Vehicle refinishers, equipment painters and furniture shops need a hand-held compressed-air paint spray gun that carries its own paint. They spray thin topcoats and lacquers on panels, undersides and flat tops, so the gun must work pointed anywhere from straight down to straight up with its paint supply still upright.

The painter sets paint flow, spray shape (round to flat) and air at the gun. Air must start before paint and stop after it, or the finish spits. The gun is filled through a strainer and hung up between jobs. The parts wetted by paint are washed daily in strong thinner and must come apart for it.

The maker is a medium-sized fittings and spray-equipment firm. It has bar turning, milling, grinding, press work, welding and assembly, and uses outside forgers, die and sand casters, plastics moulders, heat treaters, spring winders, platers and paint lines.

| Item | Target or limit |
|---|---|
| Yearly volume | 30,000 |
| Usable paint | at least 350 ml |
| Mass, empty | at most 750 g |
| Length along the spray axis | at most 180 mm |
| Height, paint supply upright | at most 310 mm |
| Air supply | up to 5 bar |
| Air used at 5 bar, all settings open | at most 150 l/min free air |
| Fluid tip bore, as paint data sheets call for | 1.0 mm ± 0.05 |
| Finger force at full pull | at most 30 N |
| Hard squeeze on the trigger, no damage | 60 N |
| Air inlet | G1/4 port with European DN 7.2 quick plug |
| Paint connection on the gun | G1/4 male, 60° cone, to take shops' other paint supplies |

The designer's answer:

**Where the paint sits**

The pointing range decides the layout. A suction pot under the head uncovers its pick-up tube when the gun points straight down or up. A fixed cup on top feeds by gravity, but at 90 degrees it lies on its side. I hang the cup beside the head on a swivel, so it can be set upright at any pitch.

The cup must be wide, because height is limited. The gun reaches 135 mm below the needle. With a 58 mm bore, 350 ml stands 132 mm deep, and with elbow, tapered floor and lid the gun comes to about 315 mm. I take a 77.2 mm bore and a 119 mm cup, which gives 280 mm overall. With the cup's axis 55 mm out from the needle, its 83 mm rim would pass the grip with 4.5 mm to spare, and horns turned towards the cup would clear it by about 3 mm. But with the gun pointed straight up the rim would stand only 13.5 mm from the spray axis, and a round spray would catch it. I make the elbow's arm 15 mm longer, which puts the cup's axis 70 mm out and the rim 28.5 mm from the spray axis. The price is balance: 0.5 kg of paint at 70 mm twists the wrist by 0.34 N·m.

**One line for air and paint**

The trigger must open air first and paint second. A separate air valve below the needle needs its own 14 mm thread, so its axis sits at least 16 mm lower. The trigger's arm there grows from 23.5 to about 40 mm, and the fingers' advantage on that valve drops from 3 to under 2. I put the air valve round the needle instead. The trigger pushes a hollow brass stem; after 1.5 mm the stem meets a collar on the needle and lifts it up to 3.5 mm. The lead is one plain gap. On release the needle seats first and the air shuts last, if the packing, still to be tested, drags less than the 16 N left in the needle spring.

Two O-rings seal the stem. Its 6.7 mm grooves round a 4.95 mm stem leave 0.875 mm for a 1 mm cord, a 12% squeeze. I estimate 7 N of drag, against 15 N from the air spring with the valve shut. The poppet closes on an acetal seat. A hardened button takes the rub of the trigger's fork.

The fluid knob carries the needle spring and stops the needle's tail, so screwing it in shortens the lift to nothing. From horn tips to knob the line is 160 mm long.

**Sharing out the air**

Air climbs the grip, passes the throttle's 7 mm seat and reaches the valve. It then rises into the bridge over the trigger and divides. One branch feeds the ring gap round the tip; the other passes the fan valve to the horns. A PTFE gasket behind the nozzle's flange and the cap's cone in front keep the two apart.

The air limit sizes the jets. A 2.4 mm hole round a 2.0 mm tip gives 1.38 mm², two 0.75 mm horn jets 0.88 and two 0.4 mm face jets 0.25, together 2.52 mm². At 5 bar a sharp hole passes about 71 l/min per mm² before its discharge coefficient. With 0.7 to 0.8 that is 125 to 143 l/min, and less after passage losses.

Both regulating spindles travel 2.4 mm in three turns and shut on cones too steep to wedge.

**Paint, thinner and seals**

The nozzle is stainless 303 and the needle hardened 420, sealing on a 90 degree cone behind the 1.0 mm bore. PTFE packs the needle's exit. All nine O-rings are FKM and sit on the dry air side, since thinner would swell them. Cap, ring, nozzle and needle come out without disturbing the air valve; the cup unscrews, and its lid and strainer pull out.

**Making 30,000 a year**

The body is cross-drilled all over. A zinc die casting gives the shape cheaply, but frame and grip hold roughly 75 cm³ of metal after boring, so zinc adds about 290 g and breaks the mass limit. Cast aluminium risks pores opening between passages. I choose a 6061-T6 drop forging with a flat parting on the mid-plane, 3 degrees of draft and 1 mm of stock on machined faces. Every passage is straight so that a drill reaches it; the riser from the air valve, drilled down through the top of the bridge, is closed there by a set screw.

The air cap and elbow are hot-forged brass, since horns and bends waste bar. Nuts, bushes, knobs and guide are turned from free-cutting brass and nickel plated. The seat and packing are turned from plastic rod. Cup and lid are deep drawn from 3003 aluminium, 0.9 and 0.8 mm thick, and the lid's plug is moulded LDPE.

The trigger is 1.2 mm C45 sheet, blanked, formed and pierced. A 60 N squeeze puts about 180 N on the fork, 90 N per tine. With a 6.8 mm arm on a strip 8 mm wide that is about 320 MPa, close to the yield of untreated C45, so it is hardened and tempered before plating.

O-rings, gasket, cup washer, spring pins, E-clip, set screw and strainer are bought to standard sizes.

**Putting it together**

Passage plug, air plug and paint nipple go into the washed body with sealant. The two regulating valves are built on the bench and screwed in. Packing and its nut enter through the gap under the bridge, then the nozzle from the front. From behind come seat, air valve, spring and guide. The button caps the stem and the trigger hangs on its pin. The needle, with its collar pressed on, slides in from the rear, followed by spring and knob, then cap and ring in front. The union tail passes through its nut before it is soldered into the elbow. The cup is clamped to the elbow, the strainer pushed in, and the cup screwed on. The lid is rolled round its plug and pushed in.

**Check against the brief**

- Usable paint: met, about 417 ml below the lid plug, or some 390 ml straight up, where the rest lies below the tip, against 350 ml. About 1.5 ml stays round the outlet bush, below the strainer's windows.
- Mass: met by calculation, about 654 g of 750 g.
- Length and height: met, 160 mm of 180 mm with the knob at full flow and 280 mm of 310 mm.
- 5 bar supply: to be tested; the seals are sized for it and every gun is to be leak tested.
- Air use: to be tested; 125 to 143 l/min by calculation at the drawn sizes. A centre hole 0.05 mm oversize adds about 10 l/min and could break the limit, so hole and tip need closer tolerances before release, and first samples need a flow test.
- Tip bore: 1.0 mm as drawn, but the ± 0.05 isn't in the model yet and must go on the nozzle's drawing.
- Finger force: to be tested. The springs give 24 and 23 N at full pull and the stem drags 7 N; with 15 N allowed for packing and pivot that is 69 N at the button. It takes 23 N with the fingers 70 mm below the pivot, but nearly 30 N at 55 mm. If trials go over, the air spring must be softer.
- 60 N squeeze: to be tested; the fork is the critical section I have found.
- Inlet and paint connection: met, G1/4 with a DN 7.2 plug, and G1/4 male with a 60° cone.
- Filling: met, the cup's 81.2 mm mouth takes a paper strainer, and another guards its outlet.
- Pointing range: missed straight up with a wide spray turned towards the cup, otherwise to be tested. The cup turns through 360 degrees, clear of the gun. With the gun pointed straight up, though, the upright cup reaches about 109 mm ahead of the tip, so it limits how close the gun can come. A plain air jet spreads about 1 in 5 to each side, some 20 mm at the rim, and the rim stands 28.5 mm from the spray axis. By that sum a round spray passes with about 8 mm to spare, and so does a flat one with the horns turned towards the cup, as its thin side then faces the rim. Spray trials with paint must confirm both; if they call for a longer arm, each 10 mm adds 0.05 N·m at the wrist. A wide spray turned the other way will still catch the cup. That stays open: a longer arm must clear it, or the buyer must be asked whether it can be done without. Pointed at the floor, the cup lies beside the hand, so this needs trying with gloves. Resetting the cup means slackening the union nut.

Hanging up between jobs is missed with paint in the cup. The gun hangs far over with a full cup, so for now it is hung up empty. Between jobs paint may be left in it and can spill through the lid's vents, so before release it needs a wall bracket that takes the hook and stops the grip swinging out. Where the bracket must bear on the gun to hold it upright, with a full cup 70 mm to one side, has to be worked out and then tried with a full cup. The model doesn't have the bracket yet.

Weak spots still open: the throttle does most of its work in the first turn, so its pin needs a slower taper. The body must not be soaked in thinner, because of its O-rings; the buyer has yet to say whether brushing out its paint passage is enough. The lid's offset vents catch splashes but leak if the gun is left lying down, so they need a closure, and the LDPE plug's swelling in strong thinner is still to be tested.

design.py (build123d, millimetres) builds the pieces and their assembly, and ends with product, the parts list, where each made piece names the folder of its shop programs. Its other words: bodies: what moves as one, the first standing still; joins: how the copies of a body hold; joints: a tree, each at 0 in the pose drawn; after: joints that move first; holds_by: the pair that keeps a setting, or hand, or load; flexible: thin and springy; stops: copies that meet at the end of a range; followers: pushed along until they touch; springs: their two ends; order: each copy with the way it comes from, and how far; show: about six seconds of the product at work; stands: false if it is held, hung or bolted down; set: formed after fitting; comes_out: pulls right out; yearly: how many are made in a year; spec: the ratings, loads, sizes and flows of such a product. Part 1 of 2:

FILE: design.py
"""Gravity-feed paint spray gun: 1.0 mm nozzle, 400 ml swivel cup, 5 bar."""
from collections import namedtuple
from functools import cache
from math import radians, tan

from build123d import *


# ---- Words for round work: lands along a turned piece, steps down a hole
Land = namedtuple("Land", "d0 d1 to edges pitch flats", defaults=(0, 0))
Step = namedtuple("Step", "kind d depth point pitch", defaults=(180, 0))
Round = namedtuple("Round", "start lands top bottom recess", defaults=((), (), None))
POINT = 118  # twist drill
LEAD = 3  # holes begin this far above their face


def land(d, to, first=0.2, last=0.2): return Land(d, d, to, (first, last))
def cone(d0, d1, to): return Land(d0, d1, to, (0, 0))
def screw(d, pitch, to): return Land(d, d, to, (0.7 * pitch, 0.7 * pitch), pitch)
def hexagon(flats, to): return Land(flats * 1.16, flats * 1.16, to, (0.09 * flats, 0.09 * flats), 0, flats)
def drilled(d, depth): return Step("drill", d, depth, POINT)
def flat(d, depth): return Step("drill", d, depth)
def sunk(d, point=90): return Step("spot", d, 0, point)
def reamed(d, depth): return Step("ream", d, depth)
def tapped(d, pitch, depth): return Step("tap", d, depth, 180, pitch)
def tip(d, point=POINT): return d / 2 / tan(radians(point / 2))


# ---- Layout: x runs back along the needle from the head's collar, z up from the needle
AXIS_HEIGHT = 135.5
TIP_X, FACE_X, PAINT_X, PACKING_X, GLAND_X = -20.5, -7, 15, 24, 29.5
SHOULDER_X, RISER_X, SEAT_X, REAR_X = 66, 69.5, 78, 105.5  # inside the air valve
PIVOT_X, PIVOT_Z = 50, 23.5
FAN_X, FAN_Z, FAN_RAKE = 85, 19.5, 5
THROTTLE_X, THROTTLE_Z = 87.5, -102
INLET_X, INLET_Z, GRIP_RAKE = 110, -111, 14
PAINT_Y, CUP_Y = 19, 70  # far enough out for the cup's rim to clear a round spray with the gun pointed straight up
CUP_LEAN = 2  # degrees on its swivel
AIR_LEAD, LIFT = 1.5, 3.5  # stem travel before paint flows, and needle lift
FREE_PLAY, PULL = -1.25, 12.27  # the trigger's degrees

# ---- Threads (diameter, pitch) and O-rings (bore, cord)
G14 = (13.16, 1.337)  # G1/4, ISO 228
RING_THREAD, NOZZLE_THREAD, GLAND_THREAD, GUIDE_THREAD = (32, 1), (9, 1), (8, 0.75), (14, 1)
M10, SPINDLE_THREAD = (10, 1), (5, 0.8)
O_SPINDLE, O_STEM, O_SMALL, O_SEAT, O_GUIDE = (4.5, 1), (4.8, 1), (8, 1.5), (9.5, 1.5), (12, 1.5)
GROOVE, THIN_GROOVE = 2, 1.4  # widths for 1.5 and 1 mm cords
CLIP_GROOVE, CLIP_T, CLIP_PLAY = 3.2, 0.6, 0.05  # DIN 6799
PRESS = 0.03  # interference in a reamed 3 mm hole

# ---- Body forging. Outlines: x, z, corner radius, radius of the edge that starts there
DRAFT = 3
FRAME_HALF, GRIP_HALF, BLOCK_HALF = 8.5, 9, 10.5  # half widths
FRAME = [(1.5, -16, 0, 7), (24, -16.5, 0, 2), (26.5, 9, 3, 2), (53, 9, 2.5, 2), (53, -9.5, 0, 7), (89, -9.5, 0, 2),
         (80, 26.5, 0, 6), (50, 27.2, 30, 6), (1.5, 16.2, 0, 0)]
BLOCK = [(66.5, 10, 0, 3), (74.6, -24, 0, 0), (93, -24, 0, 1.5), (106.6, -15.5, 0, 1.5), (106.6, 10, 0, 3)]
BLOCK_RAMP = (-14, -33)  # its sides slope in to the grip between these heights
GRIP = [(71, -8, 0, 3), (82.3, -56, 6, 3), (73, -59.5, 0, 6), (79.3, -85, 80, 6), (80, -103, 0, 1), (117.7, -103, 0, 6),
        (97.3, -23, 10, 6), (104, -18.5, 0, 0), (104, -8, 0, 0)]
# Hook, finger rest and thumb horn. Sections: from (x, z) to (x, z), half width, corner radius
HOOK = [(32, 33.2, 33.2, 33.2, 1, 0.4), (30.3, 34.5, 34.7, 34.2, 2.3, 1.8), (30, 37.5, 35.3, 36, 2.8, 2.2), (32, 42, 36.5, 39, 3, 2.3),
        (37, 46, 39, 40.7, 3.2, 2.4), (44, 47.2, 42, 40.8, 3.5, 2.6), (52, 44, 44.8, 38.5, 4.2, 3), (60, 37, 46.2, 33.5, 5.2, 3.6),
        (67, 30.2, 46.3, 29, 6, 4.5), (73, 25.5, 43, 24, 7, 5.5), (76, 20, 40, 19, 7.5, 6)]
FINGER_REST = [(54.5, -62.3, 54.6, -63.3, 2.5, 0.3), (56, -61.2, 56.3, -64.2, 5, 1.1), (62, -59.8, 62.5, -63.1, 6.5, 1.2),
               (69, -58, 69.5, -61.6, 6.8, 1.3), (76, -56, 75, -63.5, 7, 2.2), (85, -53, 81, -72, 7, 3.5)]
THUMB_HORN = [(116.5, -13.5, 116.5, -14.5, 3, 0.3), (115, -12.9, 115, -15.5, 6, 0.9), (110, -12.6, 110, -17.5, 7.5, 1.7),
              (103, -12.5, 103, -20.8, 8.3, 2.7), (93, -12.5, 95, -29, 8.5, 4.5)]
GRIP_PANEL = [(78, -64, 0), (98.5, -102, 0), (101, -102, 0), (102, -64, 0)]  # the smooth V between the ribs
PANEL_BORDER = [(78.5, -66, 0), (97.4, -101, 0), (101.6, -101, 0), (102.6, -66, 0)]
RIBS, RIB_TOP, RIB_PITCH, RIB_GAP, RIB_DEPTH, RIB_DRAFT = 15, -66, 2.5, 1, 0.6, 1.5
STOCK = 1  # on faces that are machined
HEAD_CONE = (2.5, 8)  # where the round head runs out into the flat sides
GLAND_BOSS, FAN_BOSS, INLET_BOSS, PAINT_BOSS, PIVOT_BOSS = 15, 15, 17.5, 16, 9
PIVOT_HALF = FRAME_HALF + 0.3

# ---- Body bores
PAINT_BORE, GALLERY_D, CHAMBER_D, CHAMBER_DEPTH = 5.5, 5, 16, 4
FAN_BORE, FAN_SEAT_D, THROTTLE_BORE, THROTTLE_SEAT_D = 6, 2.5, 8.5, 7
FAN_DEPTH, THROTTLE_DEPTH, NOZZLE_SEAT, NOZZLE_CORE = 76, 54, 16.75, 8  # depths of the spindle seats and of the nozzle's cone seat, and that seat's mouth
PACKING_D, PACKING_DEPTH = 7.25, 9
NOSE_BORE, VALVE_BORE = 10.5, 12
BRANCH_Z, BRANCH_RAKE = 6.3, 12  # atomising air, at the chamber's floor
RISER_Z, PLUG_SINK = 29, 1.8
HEAD = Round(FACE_X, [screw(*RING_THREAD, -1.5), land(30.4, 0.5), land(32, 3, last=0)])
HEAD_CHAMBER = [(CHAMBER_D + 0.6, 0), (CHAMBER_D, 0.3), (CHAMBER_D, CHAMBER_DEPTH)]
NOZZLE_PORT = [flat(CHAMBER_D - 0.5, CHAMBER_DEPTH), drilled(NOZZLE_CORE, NOZZLE_SEAT), drilled(GALLERY_D, 24), drilled(3.5, 29),
               Step("spot", NOZZLE_CORE, NOZZLE_SEAT, 90), tapped(*NOZZLE_THREAD, 15.2)]
GLAND_PORT = [flat(10, 0), drilled(PACKING_D, PACKING_DEPTH), tapped(*GLAND_THREAD, 7.8)]
GUIDE_PORT = [flat(21, 0), sunk(15.2), flat(14.5, GROOVE), drilled(13, REAR_X - SEAT_X), flat(VALVE_BORE - 0.15, REAR_X - SHOULDER_X),
              drilled(NOSE_BORE - 0.2, 54), reamed(VALVE_BORE, REAR_X - SHOULDER_X - 0.5), reamed(NOSE_BORE, 53), tapped(*GUIDE_THREAD, 11.5)]
LEAD_INS = [Step("spot", 12.7, REAR_X - SEAT_X + 0.1, 60), Step("spot", 11.2, REAR_X - SHOULDER_X, 90)]  # for the valve seat's O-rings
VALVE_PORT = [flat(17, 0), sunk(11.2), flat(10.5, GROOVE), drilled(9, 13), tapped(*M10, 11)]
FAN_PORT, FAN_PASSAGE, FAN_LINK = [*VALVE_PORT, drilled(8, 20.5)], [drilled(FAN_BORE, FAN_DEPTH)], [drilled(FAN_SEAT_D, 17)]
THROTTLE_PASSAGE, THROTTLE_LINK = [drilled(THROTTLE_BORE, THROTTLE_DEPTH)], [drilled(THROTTLE_SEAT_D, -THROTTLE_Z - THROTTLE_DEPTH - 4.5)]
INLET_PORT = [flat(19, 0), drilled(11.8, 16.5), tapped(*G14, 14.4)]
INLET_PASSAGE, INLET_SKEW = [drilled(7, 45.5)], 8  # leans forward of the port, into the throttle's bore
PAINT_PORT = [flat(18, 0), drilled(9, 13.7), drilled(PAINT_BORE, PAINT_Y - 1), tapped(*M10, 12.2)]
RISER_PORT = [flat(7, PLUG_SINK), drilled(5, RISER_Z - 4), tapped(6, 1, 7.3)]  # the thread ends short of the fan spindle
BRANCH = [drilled(2.5, 24)]
PIVOT_HOLE = [drilled(4.1, 2 * PIVOT_HALF + 1)]

# ---- Nozzle, cap and ring
ORIFICE, TIP_D, AIR_GAP_D = 1, 2, 2.4
FLANGE_Z, CAP_LENGTH, CAP_D, CAP_FLANGE = 8.5, 10, 29, 30.6
GASKET, GASKET_FITTED = (16.2, 20, 1.5), 1.3  # DIN 7603 A in PTFE: keeps atomising air out of the horns; drawn as the seated nozzle squeezes it
GASKET_Z, NOZZLE_TAIL = FACE_X - TIP_X - GASKET_FITTED, (7.7, 5.2)
TAIL_Z, NOZZLE_LENGTH = (FACE_X - TIP_X + NOZZLE_SEAT + tip(NOZZLE_CORE - d, 90) for d in NOZZLE_TAIL)
ORIFICE_LENGTH, SEAT_ANGLE, THROAT_D = 2.6, 90, 2.5  # the needle's seat is a cut cone, too steep to wedge
THROAT_Z = ORIFICE_LENGTH + tip(THROAT_D - ORIFICE, SEAT_ANGLE)
NOZZLE = Round(0, [land(TIP_D, 1.5, 0, 0), cone(TIP_D, 9, 5), hexagon(10, FLANGE_Z), cone(17, GASKET[1], FLANGE_Z + 3), land(GASKET[1], GASKET_Z, last=0.1),
                   land(CHAMBER_D - 0.05, 16, last=0.3), land(7.5, 17.5), screw(*NOZZLE_THREAD, 26.5), land(NOZZLE_TAIL[0], TAIL_Z, last=0),
                   cone(*NOZZLE_TAIL, NOZZLE_LENGTH)],
               top=[drilled(4.5, NOZZLE_LENGTH - THROAT_Z - tip(4.5 - THROAT_D))], bottom=[drilled(ORIFICE, 3.5)])
AIR_HOLES, AIR_HOLE_CIRCLE, AIR_HOLE = 6, 12.2, [drilled(1.5, 8)]
CAP_DOME = [(9, 0), (20, 2.7), (CAP_D, 4)]
CAP = Round(-8, [land(CAP_D, FLANGE_Z, 0), land(CAP_FLANGE, CAP_LENGTH)], top=[Step("drill", 16, 6.5, 140), drilled(AIR_GAP_D, CAP_LENGTH + 1)])
CAP_SEAT = [(18.5, CAP_LENGTH), (16, FLANGE_Z - 1)]  # on the nozzle's cone
CAP_SPIGOT = (22, 4)  # to chuck the forging by
HORN_ROOT, HORN_TIP = (4.5, 8), (10.5, 5.5)  # inner radius, thickness
HORN_FEED_R, HORN_FEED = 11.8, [drilled(2.5, 14.5)]
JET_Z, JET_ANGLE, JET_LENGTH, JET = -3.5, 55, 4, 0.75
FACE_JET_R, FACE_JET = 2.8, [drilled(0.4, 2.5)]  # they cushion the horn jets and keep the face clean
RING_D, RING_LENGTH, RING_LIP = 35.5, 12, 1.3
RING_X = TIP_X + FLANGE_Z - RING_LIP
RING = Round(0, [land(RING_D, RING_LENGTH, 1.2, 1)])
RING_HOLLOW = [(32.4, RING_LENGTH), (31, RING_LENGTH - 0.7), (31, RING_LIP), (CAP_D + 0.2, RING_LIP), (CAP_D + 0.2, 0)]
RING_THREAD_DEPTH = 8
Flutes = namedtuple("Flutes", "count cutter depth")
RING_FLUTES, FLUID_FLUTES, VALVE_FLUTES = Flutes(22, 8, 0.5), Flutes(24, 2, 0.4), Flutes(20, 2, 0.4)

# ---- Trigger, about its pivot
SHEET, TRIGGER_CORNER = 1.2, 5
TRIGGER_HALF = PIVOT_HALF + 0.4 + SHEET
WEB = -14.7
TRIGGER_SPINE = [(WEB, -27, TRIGGER_HALF), (WEB, -31, TRIGGER_HALF), (-14.3, -37, 9.7), (-14, -43, 8.5), (-15, -49, 7.7), (-17.2, -57, 7.6),
                 (-19.8, -65, 7.6), (-22, -71.5, 7.6), (-25, -75.5, 7.6), (-29, -76.8, 7.6), (-32, -77, 7.6)]  # x, z of its front, half width
TRIGGER_SIDE = [(-3.5, 7, 5), (6.8, 3.5, 5), (-1, -16, 60), (-8, -53, 60), (-15.5, -75, 10), (-24, -79.6, 8), (-29.5, -78.8, 0),
                (-29.5, -18.5, 0), (-11.3, -18.5, 3)]
TRIGGER_EYE, NEEDLE_SLOT = 4.2, 4.8  # the fork clears the needle by more than the trigger's side play
PIN_D, PIN_HEAD, PIN_HEAD_HEIGHT = 4, 6.5, 1.8
PIN_GRIP = 2 * TRIGGER_HALF + 0.3
PIN_LENGTH = PIN_GRIP + 2

# ---- Needle, air valve and fluid knob. Insides
NEEDLE_D, NEEDLE_BORE, NEEDLE_LENGTH = 2.97, 3, 145
STEM_D, STEM_BORE, STEM_GROOVE = 4.95, 5, 6.7  # a light squeeze, so that the spring shuts the valve against both seals
BUTTON_D, BUTTON_TIP, BUTTON_CROWN, BUTTON_FLOOR = 9, 4, 0.8, 2.2  # the hard button between the trigger's fork and the stem
BUTTON = Round(0, [cone(BUTTON_TIP, BUTTON_D, BUTTON_CROWN), land(BUTTON_D, BUTTON_FLOOR + 1.5, 0)], top=[flat(5.1, 1.5), drilled(3.3, 4.5)])
BUTTON_X = PIVOT_X + WEB + SHEET - BUTTON_CROWN * (NEEDLE_SLOT - BUTTON_TIP) / (BUTTON_D - BUTTON_TIP)
STEM_FRONT, STEM_REAR, POPPET_BACK, SPRING_FLOOR = BUTTON_X + BUTTON_FLOOR - SEAT_X, 24.5, 2, -8
STEM_STOP = REAR_X + SPRING_FLOOR - SEAT_X - AIR_LEAD - LIFT  # this shoulder meets the guide long before the spring is solid
COLLAR_X, COLLAR_LENGTH = SEAT_X + STEM_REAR + AIR_LEAD, 5
NEEDLE_PIN, NEEDLE_FACE = (0.6, 0.9), 1.9  # the slender pin meters in the orifice; the cone behind it seals
NEEDLE = Round(0, [cone(*NEEDLE_PIN, ORIFICE_LENGTH - tip(ORIFICE - NEEDLE_PIN[1], SEAT_ANGLE)),
                   cone(NEEDLE_PIN[1], NEEDLE_FACE, ORIFICE_LENGTH + tip(NEEDLE_FACE - ORIFICE, SEAT_ANGLE)), cone(NEEDLE_FACE, NEEDLE_D, 9),
                   land(NEEDLE_D, COLLAR_X - TIP_X), land(NEEDLE_BORE + PRESS, COLLAR_X - TIP_X + COLLAR_LENGTH, 0, 0), land(NEEDLE_D, NEEDLE_LENGTH, last=0.4)])
COLLAR = Round(0, [land(6, COLLAR_LENGTH)], top=[sunk(3.6), drilled(2.85, 7), reamed(NEEDLE_BORE, 6)])
PACKING_Z = GLAND_X - PACKING_DEPTH - PACKING_X
PACKING = Round(PACKING_Z - tip(PACKING_D - 4), [cone(4, PACKING_D, PACKING_Z), land(PACKING_D, 0, 0)],
                top=[sunk(3.6), drilled(2.85, 6.5), reamed(NEEDLE_BORE, 5.5)])
PACKING_NUT = Round(0, [screw(*GLAND_THREAD, 6), land(6.8, 7.5), hexagon(9, 10.7)], bottom=[drilled(3.2, 12)])
SEAT_RINGS, SEAT_LENGTH, SEAT_PORT = (-5, 9), SEAT_X - SHOULDER_X, 4  # middles of its outer grooves
SEAT = Round(-15, [land(NOSE_BORE - 0.1, SEAT_RINGS[0] - GROOVE / 2, 0.6), land(O_SMALL[0] + 0.1, SEAT_RINGS[0] + GROOVE / 2), land(NOSE_BORE - 0.1, -0.4),
                   cone(NOSE_BORE - 0.1, VALVE_BORE - 0.1, 0.35), land(VALVE_BORE - 0.1, 1), land(9.6, 6), land(VALVE_BORE - 0.1, SEAT_RINGS[1] - GROOVE / 2),
                   land(O_SEAT[0] + 0.1, SEAT_RINGS[1] + GROOVE / 2), land(VALVE_BORE - 0.1, SEAT_LENGTH)],
             top=[sunk(7.8), drilled(7, SEAT_LENGTH - 1.3)], bottom=[sunk(5.6), drilled(4.8, 19), reamed(STEM_BORE, 18)], recess=(STEM_GROOVE, -12))
AIR_VALVE = Round(STEM_FRONT, [land(STEM_D, (STEM_D - 7.8) / 2), cone(STEM_D, 8.2, 0.2), land(8.2, POPPET_BACK, 0), land(5.9, STEM_STOP, last=0.1), land(STEM_D, STEM_REAR, last=0.3)],
                  top=[drilled(3.3, 34)], bottom=[drilled(3.2, 33), sunk(3.6, 60)])
SLEEVE_END, GUIDE_END = SEAT_X + 0.2 - REAR_X, 11.5
GUIDE = Round(SLEEVE_END, [land(11, -9), screw(*GUIDE_THREAD, -GROOVE), land(O_GUIDE[0] + 0.1, 0), hexagon(17, 4.5), land(14.5, GUIDE_END, last=0.8)],
              top=[sunk(10.4), flat(9, 15), tapped(*M10, 13)],
              bottom=[flat(9, SPRING_FLOOR - SLEEVE_END), drilled(4.8, 26), reamed(STEM_BORE, 25)], recess=(STEM_GROOVE, -5.7))
GUIDE_WINDOW, GUIDE_WINDOW_Z = 4, -23
KNOB_X, FLUID_KNOB_D = COLLAR_X + COLLAR_LENGTH, 16.5
KNOB_FLOOR = TIP_X + NEEDLE_LENGTH + LIFT - KNOB_X
FLUID_KNOB = Round(0, [screw(*M10, 9.5), land(8.6, 14.5), land(FLUID_KNOB_D, 22, 0.8, 1)], bottom=[flat(6.5, KNOB_FLOOR)])
Coil = namedtuple("Coil", "wire outer coils free fitted")
AIR_SPRING = Coil(0.9, 8, 9, 26, REAR_X + SPRING_FLOOR - SEAT_X - POPPET_BACK)
NEEDLE_SPRING = Coil(0.8, 6, 14, 28, KNOB_FLOOR)  # presses as long as the knob is in its thread

# ---- Fan valve and throttle, alike
VALVE_TURNS, BUSH_END, SPINDLE_RING, VALVE_KNOB_D = 3, -8.5, 2, 14
VALVE_TRAVEL = VALVE_TURNS * SPINDLE_THREAD[1]
BUSH = Round(BUSH_END, [screw(*M10, -GROOVE), land(O_SMALL[0] + 0.1, 0), hexagon(14, 4.5)],
             top=[sunk(6.8), drilled(5.85, 7.5), drilled(4.2, 16), reamed(6, 7), tapped(*SPINDLE_THREAD, 14.6)])
SOCKET_D, SOCKET_BORE, SOCKET_DEPTH = 6.5, 4, 4.6  # pinned on the knob's stud; its rim on the bush is the open stop
CROSS_PIN, CROSS_PIN_Z = (1.5, 6), -2.3  # ISO 8752
VALVE_KNOB = Round(BUSH_END - SOCKET_DEPTH + 0.2, [
    land(SOCKET_BORE - 0.1, BUSH_END, 0.3), screw(*SPINDLE_THREAD, -1.2), land(3.8, 0.3), land(5.9, SPINDLE_RING - THIN_GROOVE / 2, 0.3, 0.1),
    land(O_SPINDLE[0], SPINDLE_RING + THIN_GROOVE / 2), land(5.9, 9, 0.1), land(VALVE_KNOB_D, 16, 0.6, 0.8)])
SOCKET = [drilled(SOCKET_BORE, SOCKET_DEPTH), sunk(SOCKET_BORE + 0.4, 60)]
# Both points stay in their seats through all three turns, and meter in the gap; they shut on cones too steep to wedge
FAN_SHUT = VALVE_TRAVEL - BUSH_END - FAN_DEPTH - tip(FAN_BORE - FAN_SEAT_D)
FAN_POINT, FAN_ROD, FAN_ANGLE = 1, 3.5, 30
FAN_SPINDLE = Round(FAN_SHUT - tip(FAN_SEAT_D - FAN_POINT, FAN_ANGLE), [
    cone(FAN_POINT, FAN_ROD, FAN_SHUT + tip(FAN_ROD - FAN_SEAT_D, FAN_ANGLE)), land(FAN_ROD, -7.5, 0, 0), cone(FAN_ROD, SOCKET_D, -5.5), land(SOCKET_D, 0, 0)], top=SOCKET)
THROTTLE_SHUT = VALVE_TRAVEL - BUSH_END - THROTTLE_DEPTH - tip(THROTTLE_BORE - THROTTLE_SEAT_D)
THROTTLE_PIN, THROTTLE_HEAD = (6.2, 6.9), 7.6
THROTTLE_SPINDLE = Round(THROTTLE_SHUT - VALVE_TRAVEL - 0.4, [
    cone(*THROTTLE_PIN, THROTTLE_SHUT - tip(THROTTLE_SEAT_D - THROTTLE_PIN[1], 90)), cone(THROTTLE_PIN[1], THROTTLE_HEAD, THROTTLE_SHUT + tip(THROTTLE_HEAD - THROTTLE_SEAT_D, 90)),
    land(THROTTLE_HEAD, THROTTLE_SHUT + 2, 0, 0.6), land(SOCKET_D, 0, 0)], top=SOCKET)

# ---- Air plug: European quick plug DN 7.2 on G1/4
AIR_PLUG = Round(-12, [screw(*G14, -2), land(11.2, 0), hexagon(14, 3), land(12, 12.5, last=1), land(9.3, 15.5), land(12, 18.5, 1.1, 1), land(10, 24, last=0.6)],
                 top=[drilled(7.2, 17)], bottom=[drilled(8.5, 21)])

# ---- Cup union: G1/4 with a 60 degree cone
NIPPLE_END, UNION_SEAT, UNION_BORE, TAIL_HEAD, TAIL_SHOULDER = 12.5, 10, 6, 3, 7.5
UNION_Y = PAINT_Y + NIPPLE_END
NIPPLE = Round(-10.3, [screw(*M10, -1.5), land(8.5, 0), hexagon(14, 4), land(11.2, 6), screw(*G14, NIPPLE_END)], top=[sunk(UNION_SEAT, 60), drilled(UNION_BORE, 25)])
TAIL = Round(-tip(UNION_SEAT - 6.5, 60), [cone(6.5, 11, tip(11 - UNION_SEAT, 60)), land(11, TAIL_HEAD, 0, 0.1), land(9, TAIL_SHOULDER), land(7.9, TAIL_SHOULDER + 8, last=0.5)],
             bottom=[drilled(PAINT_BORE, 20)])

UNION_NUT = Round(-6.5, [hexagon(17, TAIL_HEAD + 2)], bottom=[sunk(13.6), flat(11.8, 6.5 + TAIL_HEAD), drilled(9.3, 12.5), tapped(*G14, 7.4)])
ELBOW_D, ELBOW_HEIGHT, ELBOW_FLANGE, ARM_D = 13.5, 14, 16.5, 11.5
ARM_LENGTH = CUP_Y - UNION_Y - TAIL_SHOULDER
ELBOW_TOP = [flat(18, 0), sunk(10.4), drilled(9, 12.5), tapped(*M10, 10.9)]
ELBOW_ARM = [flat(15, 0), sunk(8.8), drilled(8, 8.5), drilled(UNION_BORE, ARM_LENGTH)]

# ---- Cup fastening and strainer
WASHER = (10.2, 14, 1)  # DIN 7603 A in aluminium, which keeps the clamp tight
CUP_BUSH = Round(-10.8, [screw(*M10, -1.5), land(8.5, 0), land(16, 2), hexagon(10, 5)], bottom=[drilled(5.8, 19), reamed(6, 18)])

STRAINER_D, STRAINER_HEIGHT, STRAINER_SPIGOT, STRAINER_SLIT = 8, 14, 6.1, 1.2  # only the tips of the slit spigot grip

# ---- Cup and lid: radius, height, corner radius
CUP_WALL, CUP_R, BAND_R, CUP_HEIGHT, CUP_BAND, CUP_HOLE = 0.9, 39.5, 41.5, 119, 6.8, 10.2
CUP = [(0, 0, 0), (10, 0, 2.5), (11.5, 6, 8), (CUP_R, 21.5, 30), (CUP_R, CUP_HEIGHT - CUP_BAND - 1.5, 1.2), (BAND_R, CUP_HEIGHT - CUP_BAND, 2), (BAND_R, CUP_HEIGHT, 0)]
LID_WALL, LID_MOUTH, VENT = 0.8, 78.4, 1.6
LID = [(0, 10.5, 0), (21, 10.5, 100), (BAND_R, 6.3, 3.5), (BAND_R, -0.55, 2.5)]  # its rolled bead lies on the cup's rim
LID_FLUTES = Flutes(120, 1.5, 0.25)
# The lid is rolled round a polythene plug, which seals in the cup's bore and holds it there
PLUG_WALL, PLUG_GRIP, PLUG_DEPTH, PLUG_FLOOR, PLUG_TOP = 1, 0.5, 13, 2, 5
PLUG_D = 2 * (CUP_R - CUP_WALL) + PLUG_GRIP
BAFFLE_VENT, BAFFLE_VENT_R = 1.2, 30  # offset from the lid's vent, so that a splash is caught between them


def outline(shape):
    """(diameter, z) along a turned piece, with its edges broken."""
    points, z = [], shape.start
    ends = [0, *(d for part in shape.lands for d in (part.d0, part.d1)), 0]
    for k, part in enumerate(shape.lands):
        first = max(min(part.edges[0], (part.d0 - ends[2 * k]) / 2), 0)
        last = max(min(part.edges[1], (part.d1 - ends[2 * k + 3]) / 2), 0)
        slope = tan(radians(30)) if part.flats else 1
        points += [(part.d0 - 2 * first, z), (part.d0, z + first * slope), (part.d1, part.to - last * slope), (part.d1 - 2 * last, part.to)]
        z = part.to
    return list(dict.fromkeys((round(d, 4), round(z, 4)) for d, z in points))


def revolved(points):
    """A solid of revolution about z through (diameter, z)."""
    with BuildPart() as solid:
        with BuildSketch(Plane.XZ):
            Polygon(*dict.fromkeys([(0, points[0][1]), *((d / 2, z) for d, z in points), (0, points[-1][1])]), align=None)
        revolve(axis=Axis.Z)
    return solid.part


def hole(steps, at=Location()):
    """What the tools of a stepped hole take out, down from a face."""
    return [at * revolved([(s.d, LEAD), (s.d, -s.depth), (0, -s.depth - round(tip(s.d, s.point), 6))]) for s in steps]


def turned(shape):
    with BuildPart() as piece:
        add(revolved(outline(shape)))
        for z, part in zip([shape.start, *(part.to for part in shape.lands)], shape.lands):
            if part.flats:
                with BuildSketch(Plane.XY.offset(z)):
                    Circle(part.d0)
                    RegularPolygon(part.flats / 2, 6, major_radius=False, mode=Mode.SUBTRACT)
                extrude(amount=part.to - z, mode=Mode.SUBTRACT)
        for cut in hole(shape.top, Pos(Z=shape.lands[-1].to)) + hole(shape.bottom, Pos(Z=shape.start) * Rot(X=180)):
            add(cut, mode=Mode.SUBTRACT)
        if shape.recess:
            with Locations((0, 0, shape.recess[1])):
                Cylinder(shape.recess[0] / 2, THIN_GROOVE, mode=Mode.SUBTRACT)
    return piece.part


def flute_circle(d, flutes):
    return d / 2 + flutes.cutter / 2 - flutes.depth


def fluted(shape, flutes):
    """A turned piece with grip flutes round its last land."""
    with BuildPart() as piece:
        add(turned(shape))
        with BuildSketch(Plane.XY.offset(shape.lands[-1].to)):
            with PolarLocations(flute_circle(shape.lands[-1].d0, flutes), flutes.count):
                Circle(flutes.cutter / 2)
        extrude(amount=shape.start - shape.lands[-1].to, mode=Mode.SUBTRACT)
    return piece.part


def profile(corners):
    """A face in the x-z plane from (x, z, corner radius)."""
    with BuildSketch(Plane.XZ) as sketch:
        with BuildLine():
            FilletPolyline([c[:2] for c in corners], radius=[c[2] for c in corners], close=True)
        make_face()
    return sketch.sketch


def slab(corners, half, inset=0):
    """A forged section, drawn from the parting to both sides with draft and round edges."""
    face = offset(profile(corners), -inset, kind=Kind.INTERSECTION) if inset else profile(corners)
    sides = [(((a[0] + b[0]) / 2, -half, (a[1] + b[1]) / 2), a[3]) for a, b in zip(corners, corners[1:] + corners[:1])]
    with BuildPart() as section:
        extrude(face, amount=half - inset, dir=(0, -1, 0), taper=DRAFT)
        for radius in sorted({r for _, r in sides if r}, reverse=True):
            rim = section.faces().sort_by(Axis.Y)[0].edges()
            fillet([rim.sort_by_distance(middle)[0] for middle, r in sides if r == radius], radius - inset)
        mirror(about=Plane.XZ)
    return section.part


def limb(rows):
    """A forged arm, lofted through drafted sections."""
    with BuildPart() as arm:
        for x0, z0, x1, z1, half, r in rows:
            a, b = Vector(x0, 0, z0), Vector(x1, 0, z1)
            wide = (b - a).length / 2
            narrow = wide - half * tan(radians(DRAFT))
            with BuildSketch(Plane((a + b) / 2, x_dir=b - a, z_dir=(b - a).cross(Vector(0, 1, 0)))):
                with BuildLine():
                    FilletPolyline((wide, 0), (narrow, half), (-narrow, half), (-wide, 0), (-narrow, -half), (narrow, -half), radius=[0, r, r] * 2, close=True)
                make_face()
        loft()
    return arm.part


def boss(d, length):
    """A round boss behind a face, with stock and a crown for draft."""
    return revolved([(d, -length), (d, STOCK), (0, STOCK + d / 20)])


def along(x):
    return Pos(X=x) * Rot(Y=90)


# Faces of the body; z points out of the metal
FRONT = Pos(X=FACE_X) * Rot(Y=-90)
FAN = Pos(FAN_X, 0, FAN_Z) * Rot(Y=90 - FAN_RAKE)
THROTTLE = Pos(THROTTLE_X, 0, THROTTLE_Z) * Rot(Y=180)
INLET = Pos(INLET_X, 0, INLET_Z) * Rot(Y=180 - GRIP_RAKE)
PAINT = Pos(PAINT_X, PAINT_Y, 0) * Rot(X=-90)
PIVOT = Pos(PIVOT_X, PIVOT_HALF, PIVOT_Z) * Rot(X=-90)
RISER = Pos(RISER_X, 0, RISER_Z)
FAN_SEAT, THROTTLE_SEAT = FAN * Pos(Z=-FAN_DEPTH), THROTTLE * Pos(Z=-THROTTLE_DEPTH)
INLET_FLOOR = INLET * Pos(Z=-INLET_PORT[1].depth) * Rot(Y=-INLET_SKEW)
BRANCH_MOUTH = Pos(FACE_X + CHAMBER_DEPTH, 0, BRANCH_Z) * Rot(Y=-90 - BRANCH_RAKE)
PORTS = [(FRONT, NOZZLE_PORT), (along(REAR_X), GUIDE_PORT + LEAD_INS), (along(GLAND_X), GLAND_PORT), (FAN, FAN_PORT + FAN_PASSAGE),
         (FAN_SEAT, FAN_LINK), (THROTTLE, VALVE_PORT + THROTTLE_PASSAGE), (THROTTLE_SEAT, THROTTLE_LINK), (INLET, INLET_PORT),
         (INLET_FLOOR, INLET_PASSAGE), (PAINT, PAINT_PORT), (RISER, RISER_PORT), (BRANCH_MOUTH, BRANCH), (PIVOT, PIVOT_HOLE)]


def valve_block():
    with BuildPart() as block:
        add(slab(BLOCK, BLOCK_HALF))
        with BuildSketch(Plane.YZ):
            Polygon((BLOCK_HALF, BLOCK_RAMP[0]), (GRIP_HALF - 2, BLOCK_RAMP[1]), (BLOCK_HALF + 1, BLOCK_RAMP[1]), align=None)
            mirror(about=Plane.YZ)
        extrude(amount=REAR_X + 5, mode=Mode.SUBTRACT)
    return block.part


def grip():
    with BuildPart() as gaps:
        with BuildSketch(Plane.YZ):
            with Locations([(0, RIB_TOP - k * RIB_PITCH) for k in range(RIBS)]):
                waist, mouth = RIB_GAP / 2, RIB_GAP / 2 + BLOCK_HALF * tan(radians(RIB_DRAFT))
                Polygon((0, waist), (-BLOCK_HALF, mouth), (-BLOCK_HALF, -mouth), (0, -waist), (BLOCK_HALF, -mouth), (BLOCK_HALF, mouth), align=None)
        extrude(amount=2 * REAR_X)
        extrude(profile(PANEL_BORDER), amount=BLOCK_HALF, both=True, taper=-DRAFT)
        extrude(profile(GRIP_PANEL), amount=BLOCK_HALF, both=True, taper=DRAFT, mode=Mode.SUBTRACT)
        add(slab(GRIP, GRIP_HALF, RIB_DEPTH), mode=Mode.SUBTRACT)
    with BuildPart() as ribbed:
        add(slab(GRIP, GRIP_HALF))
        add(gaps.part, mode=Mode.SUBTRACT)
    return ribbed.part


@cache
def body_forging():
    head, run_out = RING_THREAD[0] + 2 * STOCK, (HEAD_CONE[1] - HEAD_CONE[0]) / (RING_THREAD[0] - 2 * FRAME_HALF)
    with BuildPart() as forging:
        add(slab(FRAME, FRAME_HALF))
        add(along(0) * revolved([(0, FACE_X - STOCK - head / 20), (head, FACE_X - STOCK), (head, HEAD_CONE[0] - 2 * STOCK * run_out),
                                 (2 * FRAME_HALF - 2, HEAD_CONE[1] + 2 * run_out)]))
        add(along(GLAND_X - STOCK - 0.4) * boss(GLAND_BOSS, 6))
        add(FAN * boss(FAN_BOSS - 0.5, 9))
        add(PAINT * revolved([(PAINT_BOSS + 1.4, FRAME_HALF - PAINT_Y - 1), (PAINT_BOSS, STOCK)]))
        fillet(forging.edges(Select.NEW), 2)
        add(PIVOT * revolved([(PIVOT_BOSS - 1, 0), (PIVOT_BOSS, -PIVOT_HALF), (PIVOT_BOSS - 1, -2 * PIVOT_HALF)]))
        add([valve_block(), limb(HOOK)])
        add([grip(), limb(FINGER_REST), limb(THUMB_HORN), INLET * boss(INLET_BOSS, 13)])
    return forging.part


def make_body():  # drop forged, so that the drilled passages run in metal without pores
    with BuildPart() as body:
        add(body_forging())
        add(along(0) * (revolved([(40, FACE_X - LEAD), (40, HEAD.lands[-1].to)]) - revolved(outline(HEAD))), mode=Mode.SUBTRACT)
        add(along(FACE_X) * revolved(HEAD_CHAMBER), mode=Mode.SUBTRACT)
        add([Part() + hole(steps, face) for face, steps in PORTS], mode=Mode.SUBTRACT)
    return body.part


def cap_forging():
    """Dome and horns as forged, with stock round the rim and behind."""
    rim = CAP_FLANGE + 3 * STOCK
    with BuildPart() as forging:
        add(revolved([*CAP_DOME, (rim - 0.6, 4.3), (rim, FLANGE_Z), (rim - 0.4, CAP_LENGTH + STOCK),
                      (CAP_SPIGOT[0], CAP_LENGTH + STOCK), (CAP_SPIGOT[0] - 0.5, CAP_LENGTH + CAP_SPIGOT[1])]))
        for (inner, thick), z, outer in ((HORN_ROOT, 4.5, CAP_D / 2 + 1.4), (HORN_TIP, CAP.start, CAP_D / 2 + 0.3)):
            with BuildSketch(Plane.XY.offset(z)):
                with Locations((0, (inner + outer) / 2)):
                    RectangleRounded(thick, outer - inner, 1)
        horn = loft()
        mirror(horn, Plane.XZ)
    return forging.part


JETS = [Rot(Z=turn) * Pos(0, HORN_FEED_R, JET_Z) * Rot(X=180 - JET_ANGLE) * Pos(Z=JET_LENGTH) for turn in (0, 180)]
HORN_FEEDS = [Pos(0, side * HORN_FEED_R, CAP_LENGTH) for side in (1, -1)]
FACE_JETS = [Pos(Y=side * FACE_JET_R) * Rot(X=180) for side in (1, -1)]


def make_air_cap():
    with BuildPart() as cap:
        add(cap_forging())
        add(turned(CAP), mode=Mode.INTERSECT)
        add(revolved(CAP_SEAT), mode=Mode.SUBTRACT)
        for feed, jet, face_jet in zip(HORN_FEEDS, JETS, FACE_JETS):
            add(hole(HORN_FEED, feed) + hole([drilled(JET, JET_LENGTH)], jet) + hole(FACE_JET, face_jet), mode=Mode.SUBTRACT)
    return cap.part


def make_ring():
    with BuildPart() as ring:
        add(fluted(RING, RING_FLUTES))
        add(revolved(RING_HOLLOW), mode=Mode.SUBTRACT)
        add(hole([tapped(*RING_THREAD, RING_THREAD_DEPTH)], Pos(Z=RING_LENGTH)), mode=Mode.SUBTRACT)
    return ring.part


def make_nozzle():
    with BuildPart() as nozzle:
        add(turned(NOZZLE))
        add(hole([sunk(THROAT_D, SEAT_ANGLE)], Pos(Z=THROAT_Z)), mode=Mode.SUBTRACT)
        with Locations((0, 0, FLANGE_Z)), PolarLocations(AIR_HOLE_CIRCLE / 2, AIR_HOLES, 30):
            Cylinder(AIR_HOLE[0].d / 2, AIR_HOLE[0].depth, align=(Align.CENTER, Align.CENTER, Align.MIN), mode=Mode.SUBTRACT)
    return nozzle.part


def across(z):
    """The mouth of a cross hole."""
    return Pos(VALVE_BORE / 2, 0, z) * Rot(Y=90)


def cross_drilled(solid, d, z):
    with BuildPart() as piece:
        add(solid)
        add(hole([drilled(d, VALVE_BORE)], across(z)), mode=Mode.SUBTRACT)
    return piece.part


def trigger_form(inset):
    """The solid that the trigger's outside (inset 0) or inside (inset SHEET) lies on."""
    spine = [Vector(x, 0, z) for x, z, _ in TRIGGER_SPINE]
    with BuildPart() as form:
        for k, (_, _, half) in enumerate(TRIGGER_SPINE):
            down = spine[min(k + 1, len(spine) - 1)] - spine[k - 1] if k > 1 else Vector(0, 0, -1)
            with BuildSketch(Plane(spine[k], x_dir=(0, 1, 0), z_dir=down)):
                with Locations((0, 16)):
                    RectangleRounded(2 * (half - inset), 32 - 2 * inset, TRIGGER_CORNER - inset)
        loft()
        extrude(form.faces().sort_by(Axis.Z)[-1], amount=10 - spine[0].Z)
    return form.part


def make_trigger():
    with BuildPart() as trigger:
        add(trigger_form(0))
        add(trigger_form(SHEET), mode=Mode.SUBTRACT)
        extrude(profile(TRIGGER_SIDE), amount=2 * TRIGGER_HALF, both=True, mode=Mode.INTERSECT)
        Cylinder(TRIGGER_EYE / 2, 4 * TRIGGER_HALF, rotation=(90, 0, 0), mode=Mode.SUBTRACT)
        with BuildSketch(Plane.YZ.offset(WEB)):  # fork for the needle
            with Locations((0, 3.2 - PIVOT_Z)):
                SlotCenterToCenter(8, NEEDLE_SLOT, rotation=90)
        extrude(amount=2 * SHEET, both=True, mode=Mode.SUBTRACT)
    return trigger.part


PIN = [(PIN_D - 0.6, -PIN_LENGTH), (PIN_D, 0.3 - PIN_LENGTH), (PIN_D, 0), (PIN_HEAD, 0), (PIN_HEAD, PIN_HEAD_HEIGHT - 1), (PIN_HEAD - 2, PIN_HEAD_HEIGHT)]


def make_pivot_pin():
    with BuildPart() as pin:
        add(revolved(PIN))
        with BuildSketch(Plane.XY.offset(-PIN_GRIP)):
            Circle(PIN_D)
            Circle(CLIP_GROOVE / 2, mode=Mode.SUBTRACT)
        extrude(amount=-CLIP_T - CLIP_PLAY, mode=Mode.SUBTRACT)
    return pin.part


ELBOW_FACES = [Pos(Z=ELBOW_HEIGHT), Pos(Y=-ARM_LENGTH) * Rot(X=90)]


def elbow_forging():
    with BuildPart() as forging:
        Sphere(ELBOW_D / 2 + 0.3)
        add(ELBOW_FACES[0] * revolved([(ELBOW_D, -ELBOW_HEIGHT), (ELBOW_D, -3.5), (ELBOW_FLANGE, -1.5)]))
        add(ELBOW_FACES[0] * boss(ELBOW_FLANGE, 1.5))
        add(ELBOW_FACES[1] * boss(ARM_D, ARM_LENGTH - 2))
    return forging.part


def make_elbow():
    with BuildPart() as elbow:
        add(elbow_forging())
        for face, steps in zip(ELBOW_FACES, (ELBOW_TOP, ELBOW_ARM)):
            add(Part() + hole(steps, face), mode=Mode.SUBTRACT)
    return elbow.part


def drawn_form(corners, inset=0, past=0):
    """The solid that a drawn shell's outside, or its inside, lies on; it may run past the rim."""
    (r, z, radius), way = corners[-1], 1 if corners[-1][1] > corners[0][1] else -1
    half = [*corners[1:-1], (r, z + way * past, radius)]
    face = profile(half + [(-r, z, radius) for r, z, radius in half[::-1]])
    with BuildPart() as form:
        revolve(split(offset(face, -inset) if inset else face, Plane.YZ), Axis.Z)
    return form.part


def make_cup():
    with BuildPart() as cup:
        add(drawn_form(CUP))
        add(drawn_form(CUP, CUP_WALL, LEAD), mode=Mode.SUBTRACT)
        Cylinder(CUP_HOLE / 2, 2 * LEAD, mode=Mode.SUBTRACT)
    return cup.part


def make_lid():
    with BuildPart() as lid:
        add(drawn_form(LID))
        add(drawn_form(LID, LID_WALL), mode=Mode.SUBTRACT)
        Cylinder(LID_MOUTH / 2, 2 * LEAD, mode=Mode.SUBTRACT)
        with BuildSketch():
            Circle(VENT / 2)
            with PolarLocations(flute_circle(2 * BAND_R, LID_FLUTES), LID_FLUTES.count):
                Circle(LID_FLUTES.cutter / 2)
        extrude(amount=LID[0][1], mode=Mode.SUBTRACT)
    return lid.part

def make_lid_plug():
    bore = PLUG_D - 2 * PLUG_WALL
    with BuildPart() as plug:
        add(drawn_form(LID, LID_WALL))
        split(bisect_by=Plane.XY.offset(PLUG_TOP), keep=Keep.BOTTOM)
        add(revolved([(PLUG_D - 0.9, -PLUG_DEPTH), (PLUG_D, 1.3 - PLUG_DEPTH), (PLUG_D + 0.4, PLUG_FLOOR)]))
        add(revolved([(bore + 0.2, -PLUG_DEPTH), (bore - 0.2, PLUG_FLOOR)]), mode=Mode.SUBTRACT)
        add(revolved([(LID_MOUTH, PLUG_FLOOR + PLUG_WALL), (LID_MOUTH + 0.4, PLUG_TOP)]), mode=Mode.SUBTRACT)
        roots = plug.edges().filter_by(GeomType.CIRCLE).filter_by_position(Axis.Z, 0, PLUG_TOP - 1)
        fillet([edge for edge in roots if bore - 1 < 2 * edge.radius < LID_MOUTH + 0.1], PLUG_WALL / 4)
        with Locations((BAFFLE_VENT_R, 0, PLUG_FLOOR)):
            Cylinder(BAFFLE_VENT / 2, 3 * PLUG_WALL, mode=Mode.SUBTRACT)
    return plug.part

def make_needle(): return turned(NEEDLE)
def make_needle_collar(): return turned(COLLAR)
def make_packing(): return turned(PACKING)
def make_packing_nut(): return turned(PACKING_NUT)
def make_valve_seat(): return cross_drilled(turned(SEAT), SEAT_PORT, RISER_X - SHOULDER_X)
def make_air_valve(): return turned(AIR_VALVE)
def make_thrust_button(): return turned(BUTTON)
def make_guide(): return cross_drilled(turned(GUIDE), GUIDE_WINDOW, GUIDE_WINDOW_Z)
def make_fluid_knob(): return fluted(FLUID_KNOB, FLUID_FLUTES)
def make_valve_bush(): return turned(BUSH)
def make_valve_knob(): return cross_drilled(fluted(VALVE_KNOB, VALVE_FLUTES), CROSS_PIN[0], BUSH_END + CROSS_PIN_Z)
def make_fan_spindle(): return cross_drilled(turned(FAN_SPINDLE), CROSS_PIN[0], CROSS_PIN_Z)
def make_throttle_spindle(): return cross_drilled(turned(THROTTLE_SPINDLE), CROSS_PIN[0], CROSS_PIN_Z)
def make_air_plug(): return turned(AIR_PLUG)
def make_paint_nipple(): return turned(NIPPLE)
def make_union_tail(): return turned(TAIL)
def make_union_nut(): return turned(UNION_NUT)
def make_cup_bush(): return turned(CUP_BUSH)
def make_air_spring(): return sleeve(AIR_SPRING.outer - 2 * AIR_SPRING.wire, AIR_SPRING.outer, AIR_SPRING.fitted)
def make_needle_spring(): return sleeve(NEEDLE_SPRING.outer - 2 * NEEDLE_SPRING.wire, NEEDLE_SPRING.outer, NEEDLE_SPRING.fitted)


def sleeve(bore, d, length):
    with BuildPart() as tube:
        with BuildSketch():
            Circle(d / 2)
            Circle(bore / 2, mode=Mode.SUBTRACT)
        extrude(amount=length)
    return tube.part


def make_o_ring(bore, cord):  # at its free size; its groove squeezes it by an eighth to a quarter
    with BuildPart() as ring:
        Torus((bore + cord) / 2, cord / 2)
    return ring.part


def make_clip():
    with BuildPart() as clip:
        add(sleeve(CLIP_GROOVE, 7, CLIP_T))
        Box(7, 2.7, 2, align=(Align.MIN, Align.CENTER, Align.CENTER), mode=Mode.SUBTRACT)
    return clip.part


def make_cross_pin():  # as driven in, with its slot shut
    return Rot(Y=90) * Pos(Z=-CROSS_PIN[1] / 2) * sleeve(CROSS_PIN[0] - 0.6, *CROSS_PIN)


def make_passage_plug():
    with BuildPart() as plug:
        add(revolved([(4.8, -5), (6, -4.4), (6, 0)]))
        with BuildSketch():
            RegularPolygon(1.5, 6, major_radius=False)
        extrude(amount=-2, mode=Mode.SUBTRACT)
    return plug.part


def make_strainer():  # its frame; the mesh in the windows is left out
    with BuildPart() as strainer:
        add(revolved([(STRAINER_SPIGOT - 0.6, -7), (STRAINER_SPIGOT, -6), (STRAINER_SPIGOT, -4.5), (STRAINER_SPIGOT - 0.2, -4), (STRAINER_SPIGOT - 0.2, 0),
                      (STRAINER_D, 0), (STRAINER_D, STRAINER_HEIGHT)]))
        with Locations((0, 0, -4)):
            Box(STRAINER_D, STRAINER_SLIT, 7, mode=Mode.SUBTRACT)
        add(revolved([(4.5, -7), (4.5, STRAINER_HEIGHT - 1)]), mode=Mode.SUBTRACT)
        with Locations((0, 0, STRAINER_HEIGHT / 2)), PolarLocations(0, 2, angular_range=180):
            Box(2 * STRAINER_D, 2.8, STRAINER_HEIGHT - 3, mode=Mode.SUBTRACT)
    return strainer.part


# Places in the product
GUN = Pos(Z=AXIS_HEIGHT)
VALVES = [GUN * FAN, GUN * THROTTLE]
UNION = GUN * PAINT * Pos(Z=NIPPLE_END)
SWIVEL = GUN * Pos(PAINT_X, CUP_Y, 0) * Rot(Y=CUP_LEAN)
CUP_FLOOR = SWIVEL * Pos(Z=ELBOW_HEIGHT + WASHER[2])
PIN_PLACE = GUN * Pos(PIVOT_X, -TRIGGER_HALF, PIVOT_Z) * Rot(X=90)

if __name__ == "__main__":
    bush, knob, cross_pin = make_valve_bush(), make_valve_knob(), make_cross_pin()
    stem_ring, small_ring, spindle_ring = make_o_ring(*O_STEM), make_o_ring(*O_SMALL), make_o_ring(*O_SPINDLE)
    assembly = Compound(children=[
        GUN * make_body(),  # Body-1
        GUN * along(TIP_X) * make_air_cap(),  # Air cap-1
        GUN * along(RING_X) * make_ring(),  # Retaining ring-1
        GUN * along(TIP_X) * make_nozzle(),  # Nozzle-1
        GUN * along(TIP_X + GASKET_Z) * sleeve(*GASKET[:2], GASKET_FITTED),  # Nozzle gasket-1
        GUN * along(TIP_X) * make_needle(),  # Needle-1
        GUN * along(COLLAR_X) * make_needle_collar(),  # Needle collar-1
        GUN * along(KNOB_X) * make_needle_spring(),  # Needle spring-1
        GUN * along(KNOB_X) * make_fluid_knob(),  # Fluid knob-1
        GUN * along(PACKING_X) * make_packing(),  # Packing-1
        GUN * along(PACKING_X) * make_packing_nut(),  # Packing nut-1
        GUN * along(SHOULDER_X) * make_valve_seat(),  # Valve seat-1
        GUN * along(SEAT_X) * make_air_valve(),  # Air valve-1
        GUN * along(BUTTON_X) * make_thrust_button(),  # Thrust button-1
        GUN * along(SEAT_X + POPPET_BACK) * make_air_spring(),  # Air spring-1
        GUN * along(REAR_X) * make_guide(),  # Guide-1
        *[GUN * along(x) * stem_ring for x in (SHOULDER_X + SEAT.recess[1], REAR_X + GUIDE.recess[1])],  # Stem O-ring
        GUN * along(SHOULDER_X + SEAT_RINGS[0]) * small_ring,  # Nose O-ring-1
        GUN * along(SHOULDER_X + SEAT_RINGS[1]) * make_o_ring(*O_SEAT),  # Seat O-ring-1
        GUN * along(REAR_X - GROOVE / 2) * make_o_ring(*O_GUIDE),  # Guide O-ring-1
        *[at * bush for at in VALVES],  # Valve bush
        *[at * knob for at in VALVES],  # Valve knob
        GUN * FAN * Pos(Z=BUSH_END) * make_fan_spindle(),  # Fan spindle-1
        GUN * THROTTLE * Pos(Z=BUSH_END) * make_throttle_spindle(),  # Throttle spindle-1
        *[at * Pos(Z=-GROOVE / 2) * small_ring for at in VALVES],  # Bush O-ring
        *[at * Pos(Z=SPINDLE_RING) * spindle_ring for at in VALVES],  # Spindle O-ring
        *[at * Pos(Z=BUSH_END + CROSS_PIN_Z) * cross_pin for at in VALVES],  # Cross pin
        PIN_PLACE * Pos(Z=-PIN_GRIP - CLIP_T) * make_clip(),  # E-clip-1
        PIN_PLACE * make_pivot_pin(),  # Pivot pin-1
        GUN * Pos(PIVOT_X, 0, PIVOT_Z) * make_trigger(),  # Trigger-1
        GUN * RISER * Pos(Z=-PLUG_SINK) * make_passage_plug(),  # Passage plug-1
        GUN * INLET * make_air_plug(),  # Air plug-1
        GUN * PAINT * make_paint_nipple(),  # Paint nipple-1
        UNION * make_union_tail(),  # Union tail-1
        UNION * make_union_nut(),  # Union nut-1
        SWIVEL * make_elbow(),  # Elbow-1
        SWIVEL * Pos(Z=ELBOW_HEIGHT) * sleeve(*WASHER),  # Cup washer-1
        CUP_FLOOR * make_cup(),  # Cup-1
        CUP_FLOOR * Pos(Z=CUP_WALL) * make_cup_bush(),  # Cup bush-1
        CUP_FLOOR * Pos(Z=CUP_WALL + CUP_BUSH.lands[-1].to) * make_strainer(),  # Strainer-1
        CUP_FLOOR * Pos(Z=CUP_HEIGHT) * make_lid(),  # Lid-1
        CUP_FLOOR * Pos(Z=CUP_HEIGHT) * make_lid_plug(),  # Lid plug-1
    ])


def at(place, x=0, y=0, z=0): return [round(v, 3) for v in (place * Pos(x, y, z)).position]
def way(place): return [round(v, 5) for v in Plane(place).z_dir]
def back(place): return [-v for v in way(place)]
def made(folder, material, finish): return {"folder": folder, "material": material, "finish": finish}
def brass(folder): return made(folder, "brass C360", "nickel")
def o_ring(size): return {"bought": "ORING {}x{}".format(*size), "material": "rubber FKM", "finish": "black rubber"}
def put(copy, side, travel): return {"put": [copy], "from": side, "travel": travel}


FORE, AFT, FAR, UP = [-1, 0, 0], [1, 0, 0], [0, 1, 0], way(SWIVEL)
UNION_SLACK = 360 * (TAIL_SHOULDER - UNION_NUT.lands[0].to) / G14[1]
AIR_SETTINGS = list(zip((1, 2), ("fan", "throttle"), VALVES))
NEEDLE_AXIS = {"at": at(GUN), "axis": AFT}
product = {
    "name": "Gravity-feed paint spray gun",
    "yearly": 30000,
    "stands": False,
    "pieces": {
        "Body": made("body", "aluminium 6061-T6", "#b8bbc2 paint"),
        "Air cap": made("air_cap", "brass CW617N", "nickel"),
        "Retaining ring": made("ring", "brass C360", "nickel"),
        "Nozzle": made("nozzle", "stainless steel 303", "stainless steel"),
        "Needle": made("needle", "stainless steel 420", "stainless steel"),
        "Needle collar": made("needle_collar", "stainless steel 303", "stainless steel"),
        "Needle spring": made("needle_spring", "stainless steel 304", "stainless steel"),
        "Fluid knob": brass("fluid_knob"),
        "Packing": made("packing", "PTFE", "white plastic"),
        "Packing nut": brass("packing_nut"),
        "Valve seat": made("valve_seat", "acetal (POM)", "black plastic"),
        "Air valve": made("air_valve", "brass C360", "brass"),
        "Thrust button": made("thrust_button", "stainless steel 420", "stainless steel"),
        "Air spring": made("air_spring", "stainless steel 304", "stainless steel"),
        "Guide": brass("guide"),
        "Valve bush": brass("valve_bush"),
        "Valve knob": brass("valve_knob"),
        "Fan spindle": made("fan_spindle", "brass C260", "brass"),
        "Throttle spindle": made("throttle_spindle", "brass C360", "brass"),
        "Trigger": made("trigger", "steel C45", "nickel"),
        "Pivot pin": made("pivot_pin", "stainless steel 304", "stainless steel"),
        "Air plug": made("air_plug", "free-cutting steel 11SMnPb30", "nickel"),
        "Paint nipple": brass("paint_nipple"),
        "Union tail": brass("union_tail"),
        "Union nut": brass("union_nut"),
        "Elbow": made("elbow", "brass CW617N", "nickel"),
        "Cup bush": brass("cup_bush"),
        "Cup": made("cup", "aluminium 3003-H14", "polished aluminium"),
        "Lid": {**made("lid", "aluminium 3003-H14", "aluminium"), "set": True},
        "Lid plug": {**made("lid_plug", "LDPE", "white plastic"), "flexible": True},
        "Stem O-ring": o_ring(O_STEM), "Nose O-ring": o_ring(O_SMALL), "Seat O-ring": o_ring(O_SEAT),
        "Guide O-ring": o_ring(O_GUIDE), "Bush O-ring": o_ring(O_SMALL), "Spindle O-ring": o_ring(O_SPINDLE),
        "Nozzle gasket": {"bought": "flat sealing ring 16 x 20 x 1.5, ptfe", "material": "ptfe", "finish": "white plastic", "grams": 0.35},
        "Cross pin": {"bought": "slotted spring pin ISO 8752 1.5 x 6, stainless", "material": "stainless spring steel 301", "finish": "stainless steel", "grams": 0.05},
        "E-clip": {"bought": "DIN6799 3.2", "material": "stainless spring steel 301"},
        "Passage plug": {"bought": "ISO4026 M6x5", "material": "stainless steel 304"},
        "Cup washer": {"bought": "flat sealing ring DIN 7603 10 x 14 x 1, aluminium, for M10", "material": "aluminium", "finish": "aluminium", "grams": 0.2},
        "Strainer": {"bought": "push-in paint cup strainer, nylon mesh, slit 6 mm spigot", "material": "PA6", "finish": "white plastic", "grams": 0.4},
    },
    "bodies": {
        "gun": ["Body-1"],  # the packing nut stands still with it, though a spanner takes it up by 1 mm as the packing wears
        "trigger": ["Trigger-1"],
        "air valve": ["Air valve-1", "Thrust button-1"],
        "needle": ["Needle-1", "Needle collar-1"],
        "fluid knob": ["Fluid knob-1"],
        "fan spindle": ["Valve knob-1", "Fan spindle-1", "Spindle O-ring-1", "Cross pin-1"],
        "throttle spindle": ["Valve knob-2", "Throttle spindle-1", "Spindle O-ring-2", "Cross pin-2"],
        "ring": ["Retaining ring-1"],
        "cap": ["Air cap-1"],
        "union nut": ["Union nut-1"],
        "cup": ["Cup-1", "Elbow-1", "Union tail-1", "Cup washer-1", "Cup bush-1", "Strainer-1"],
        "lid": ["Lid-1", "Lid plug-1"],
    },
    "joins": [["Needle collar-1", "Needle-1", "press"], ["Strainer-1", "Cup bush-1", "press"], ["Lid-1", "Lid plug-1", "crimp"],
              *[[f"Cross pin-{k}", copy, "press"] for k, name, _ in AIR_SETTINGS for copy in (f"Valve knob-{k}", f"{name.title()} spindle-1")],
              ["Union tail-1", "Elbow-1", "solder"],  # soft solder, in a socket
              # Anaerobic thread sealant seals and locks these four
              *[[copy, "Body-1", "glue"] for copy in ("Air plug-1", "Passage plug-1", "Paint nipple-1")], ["Cup bush-1", "Elbow-1", "glue"]],
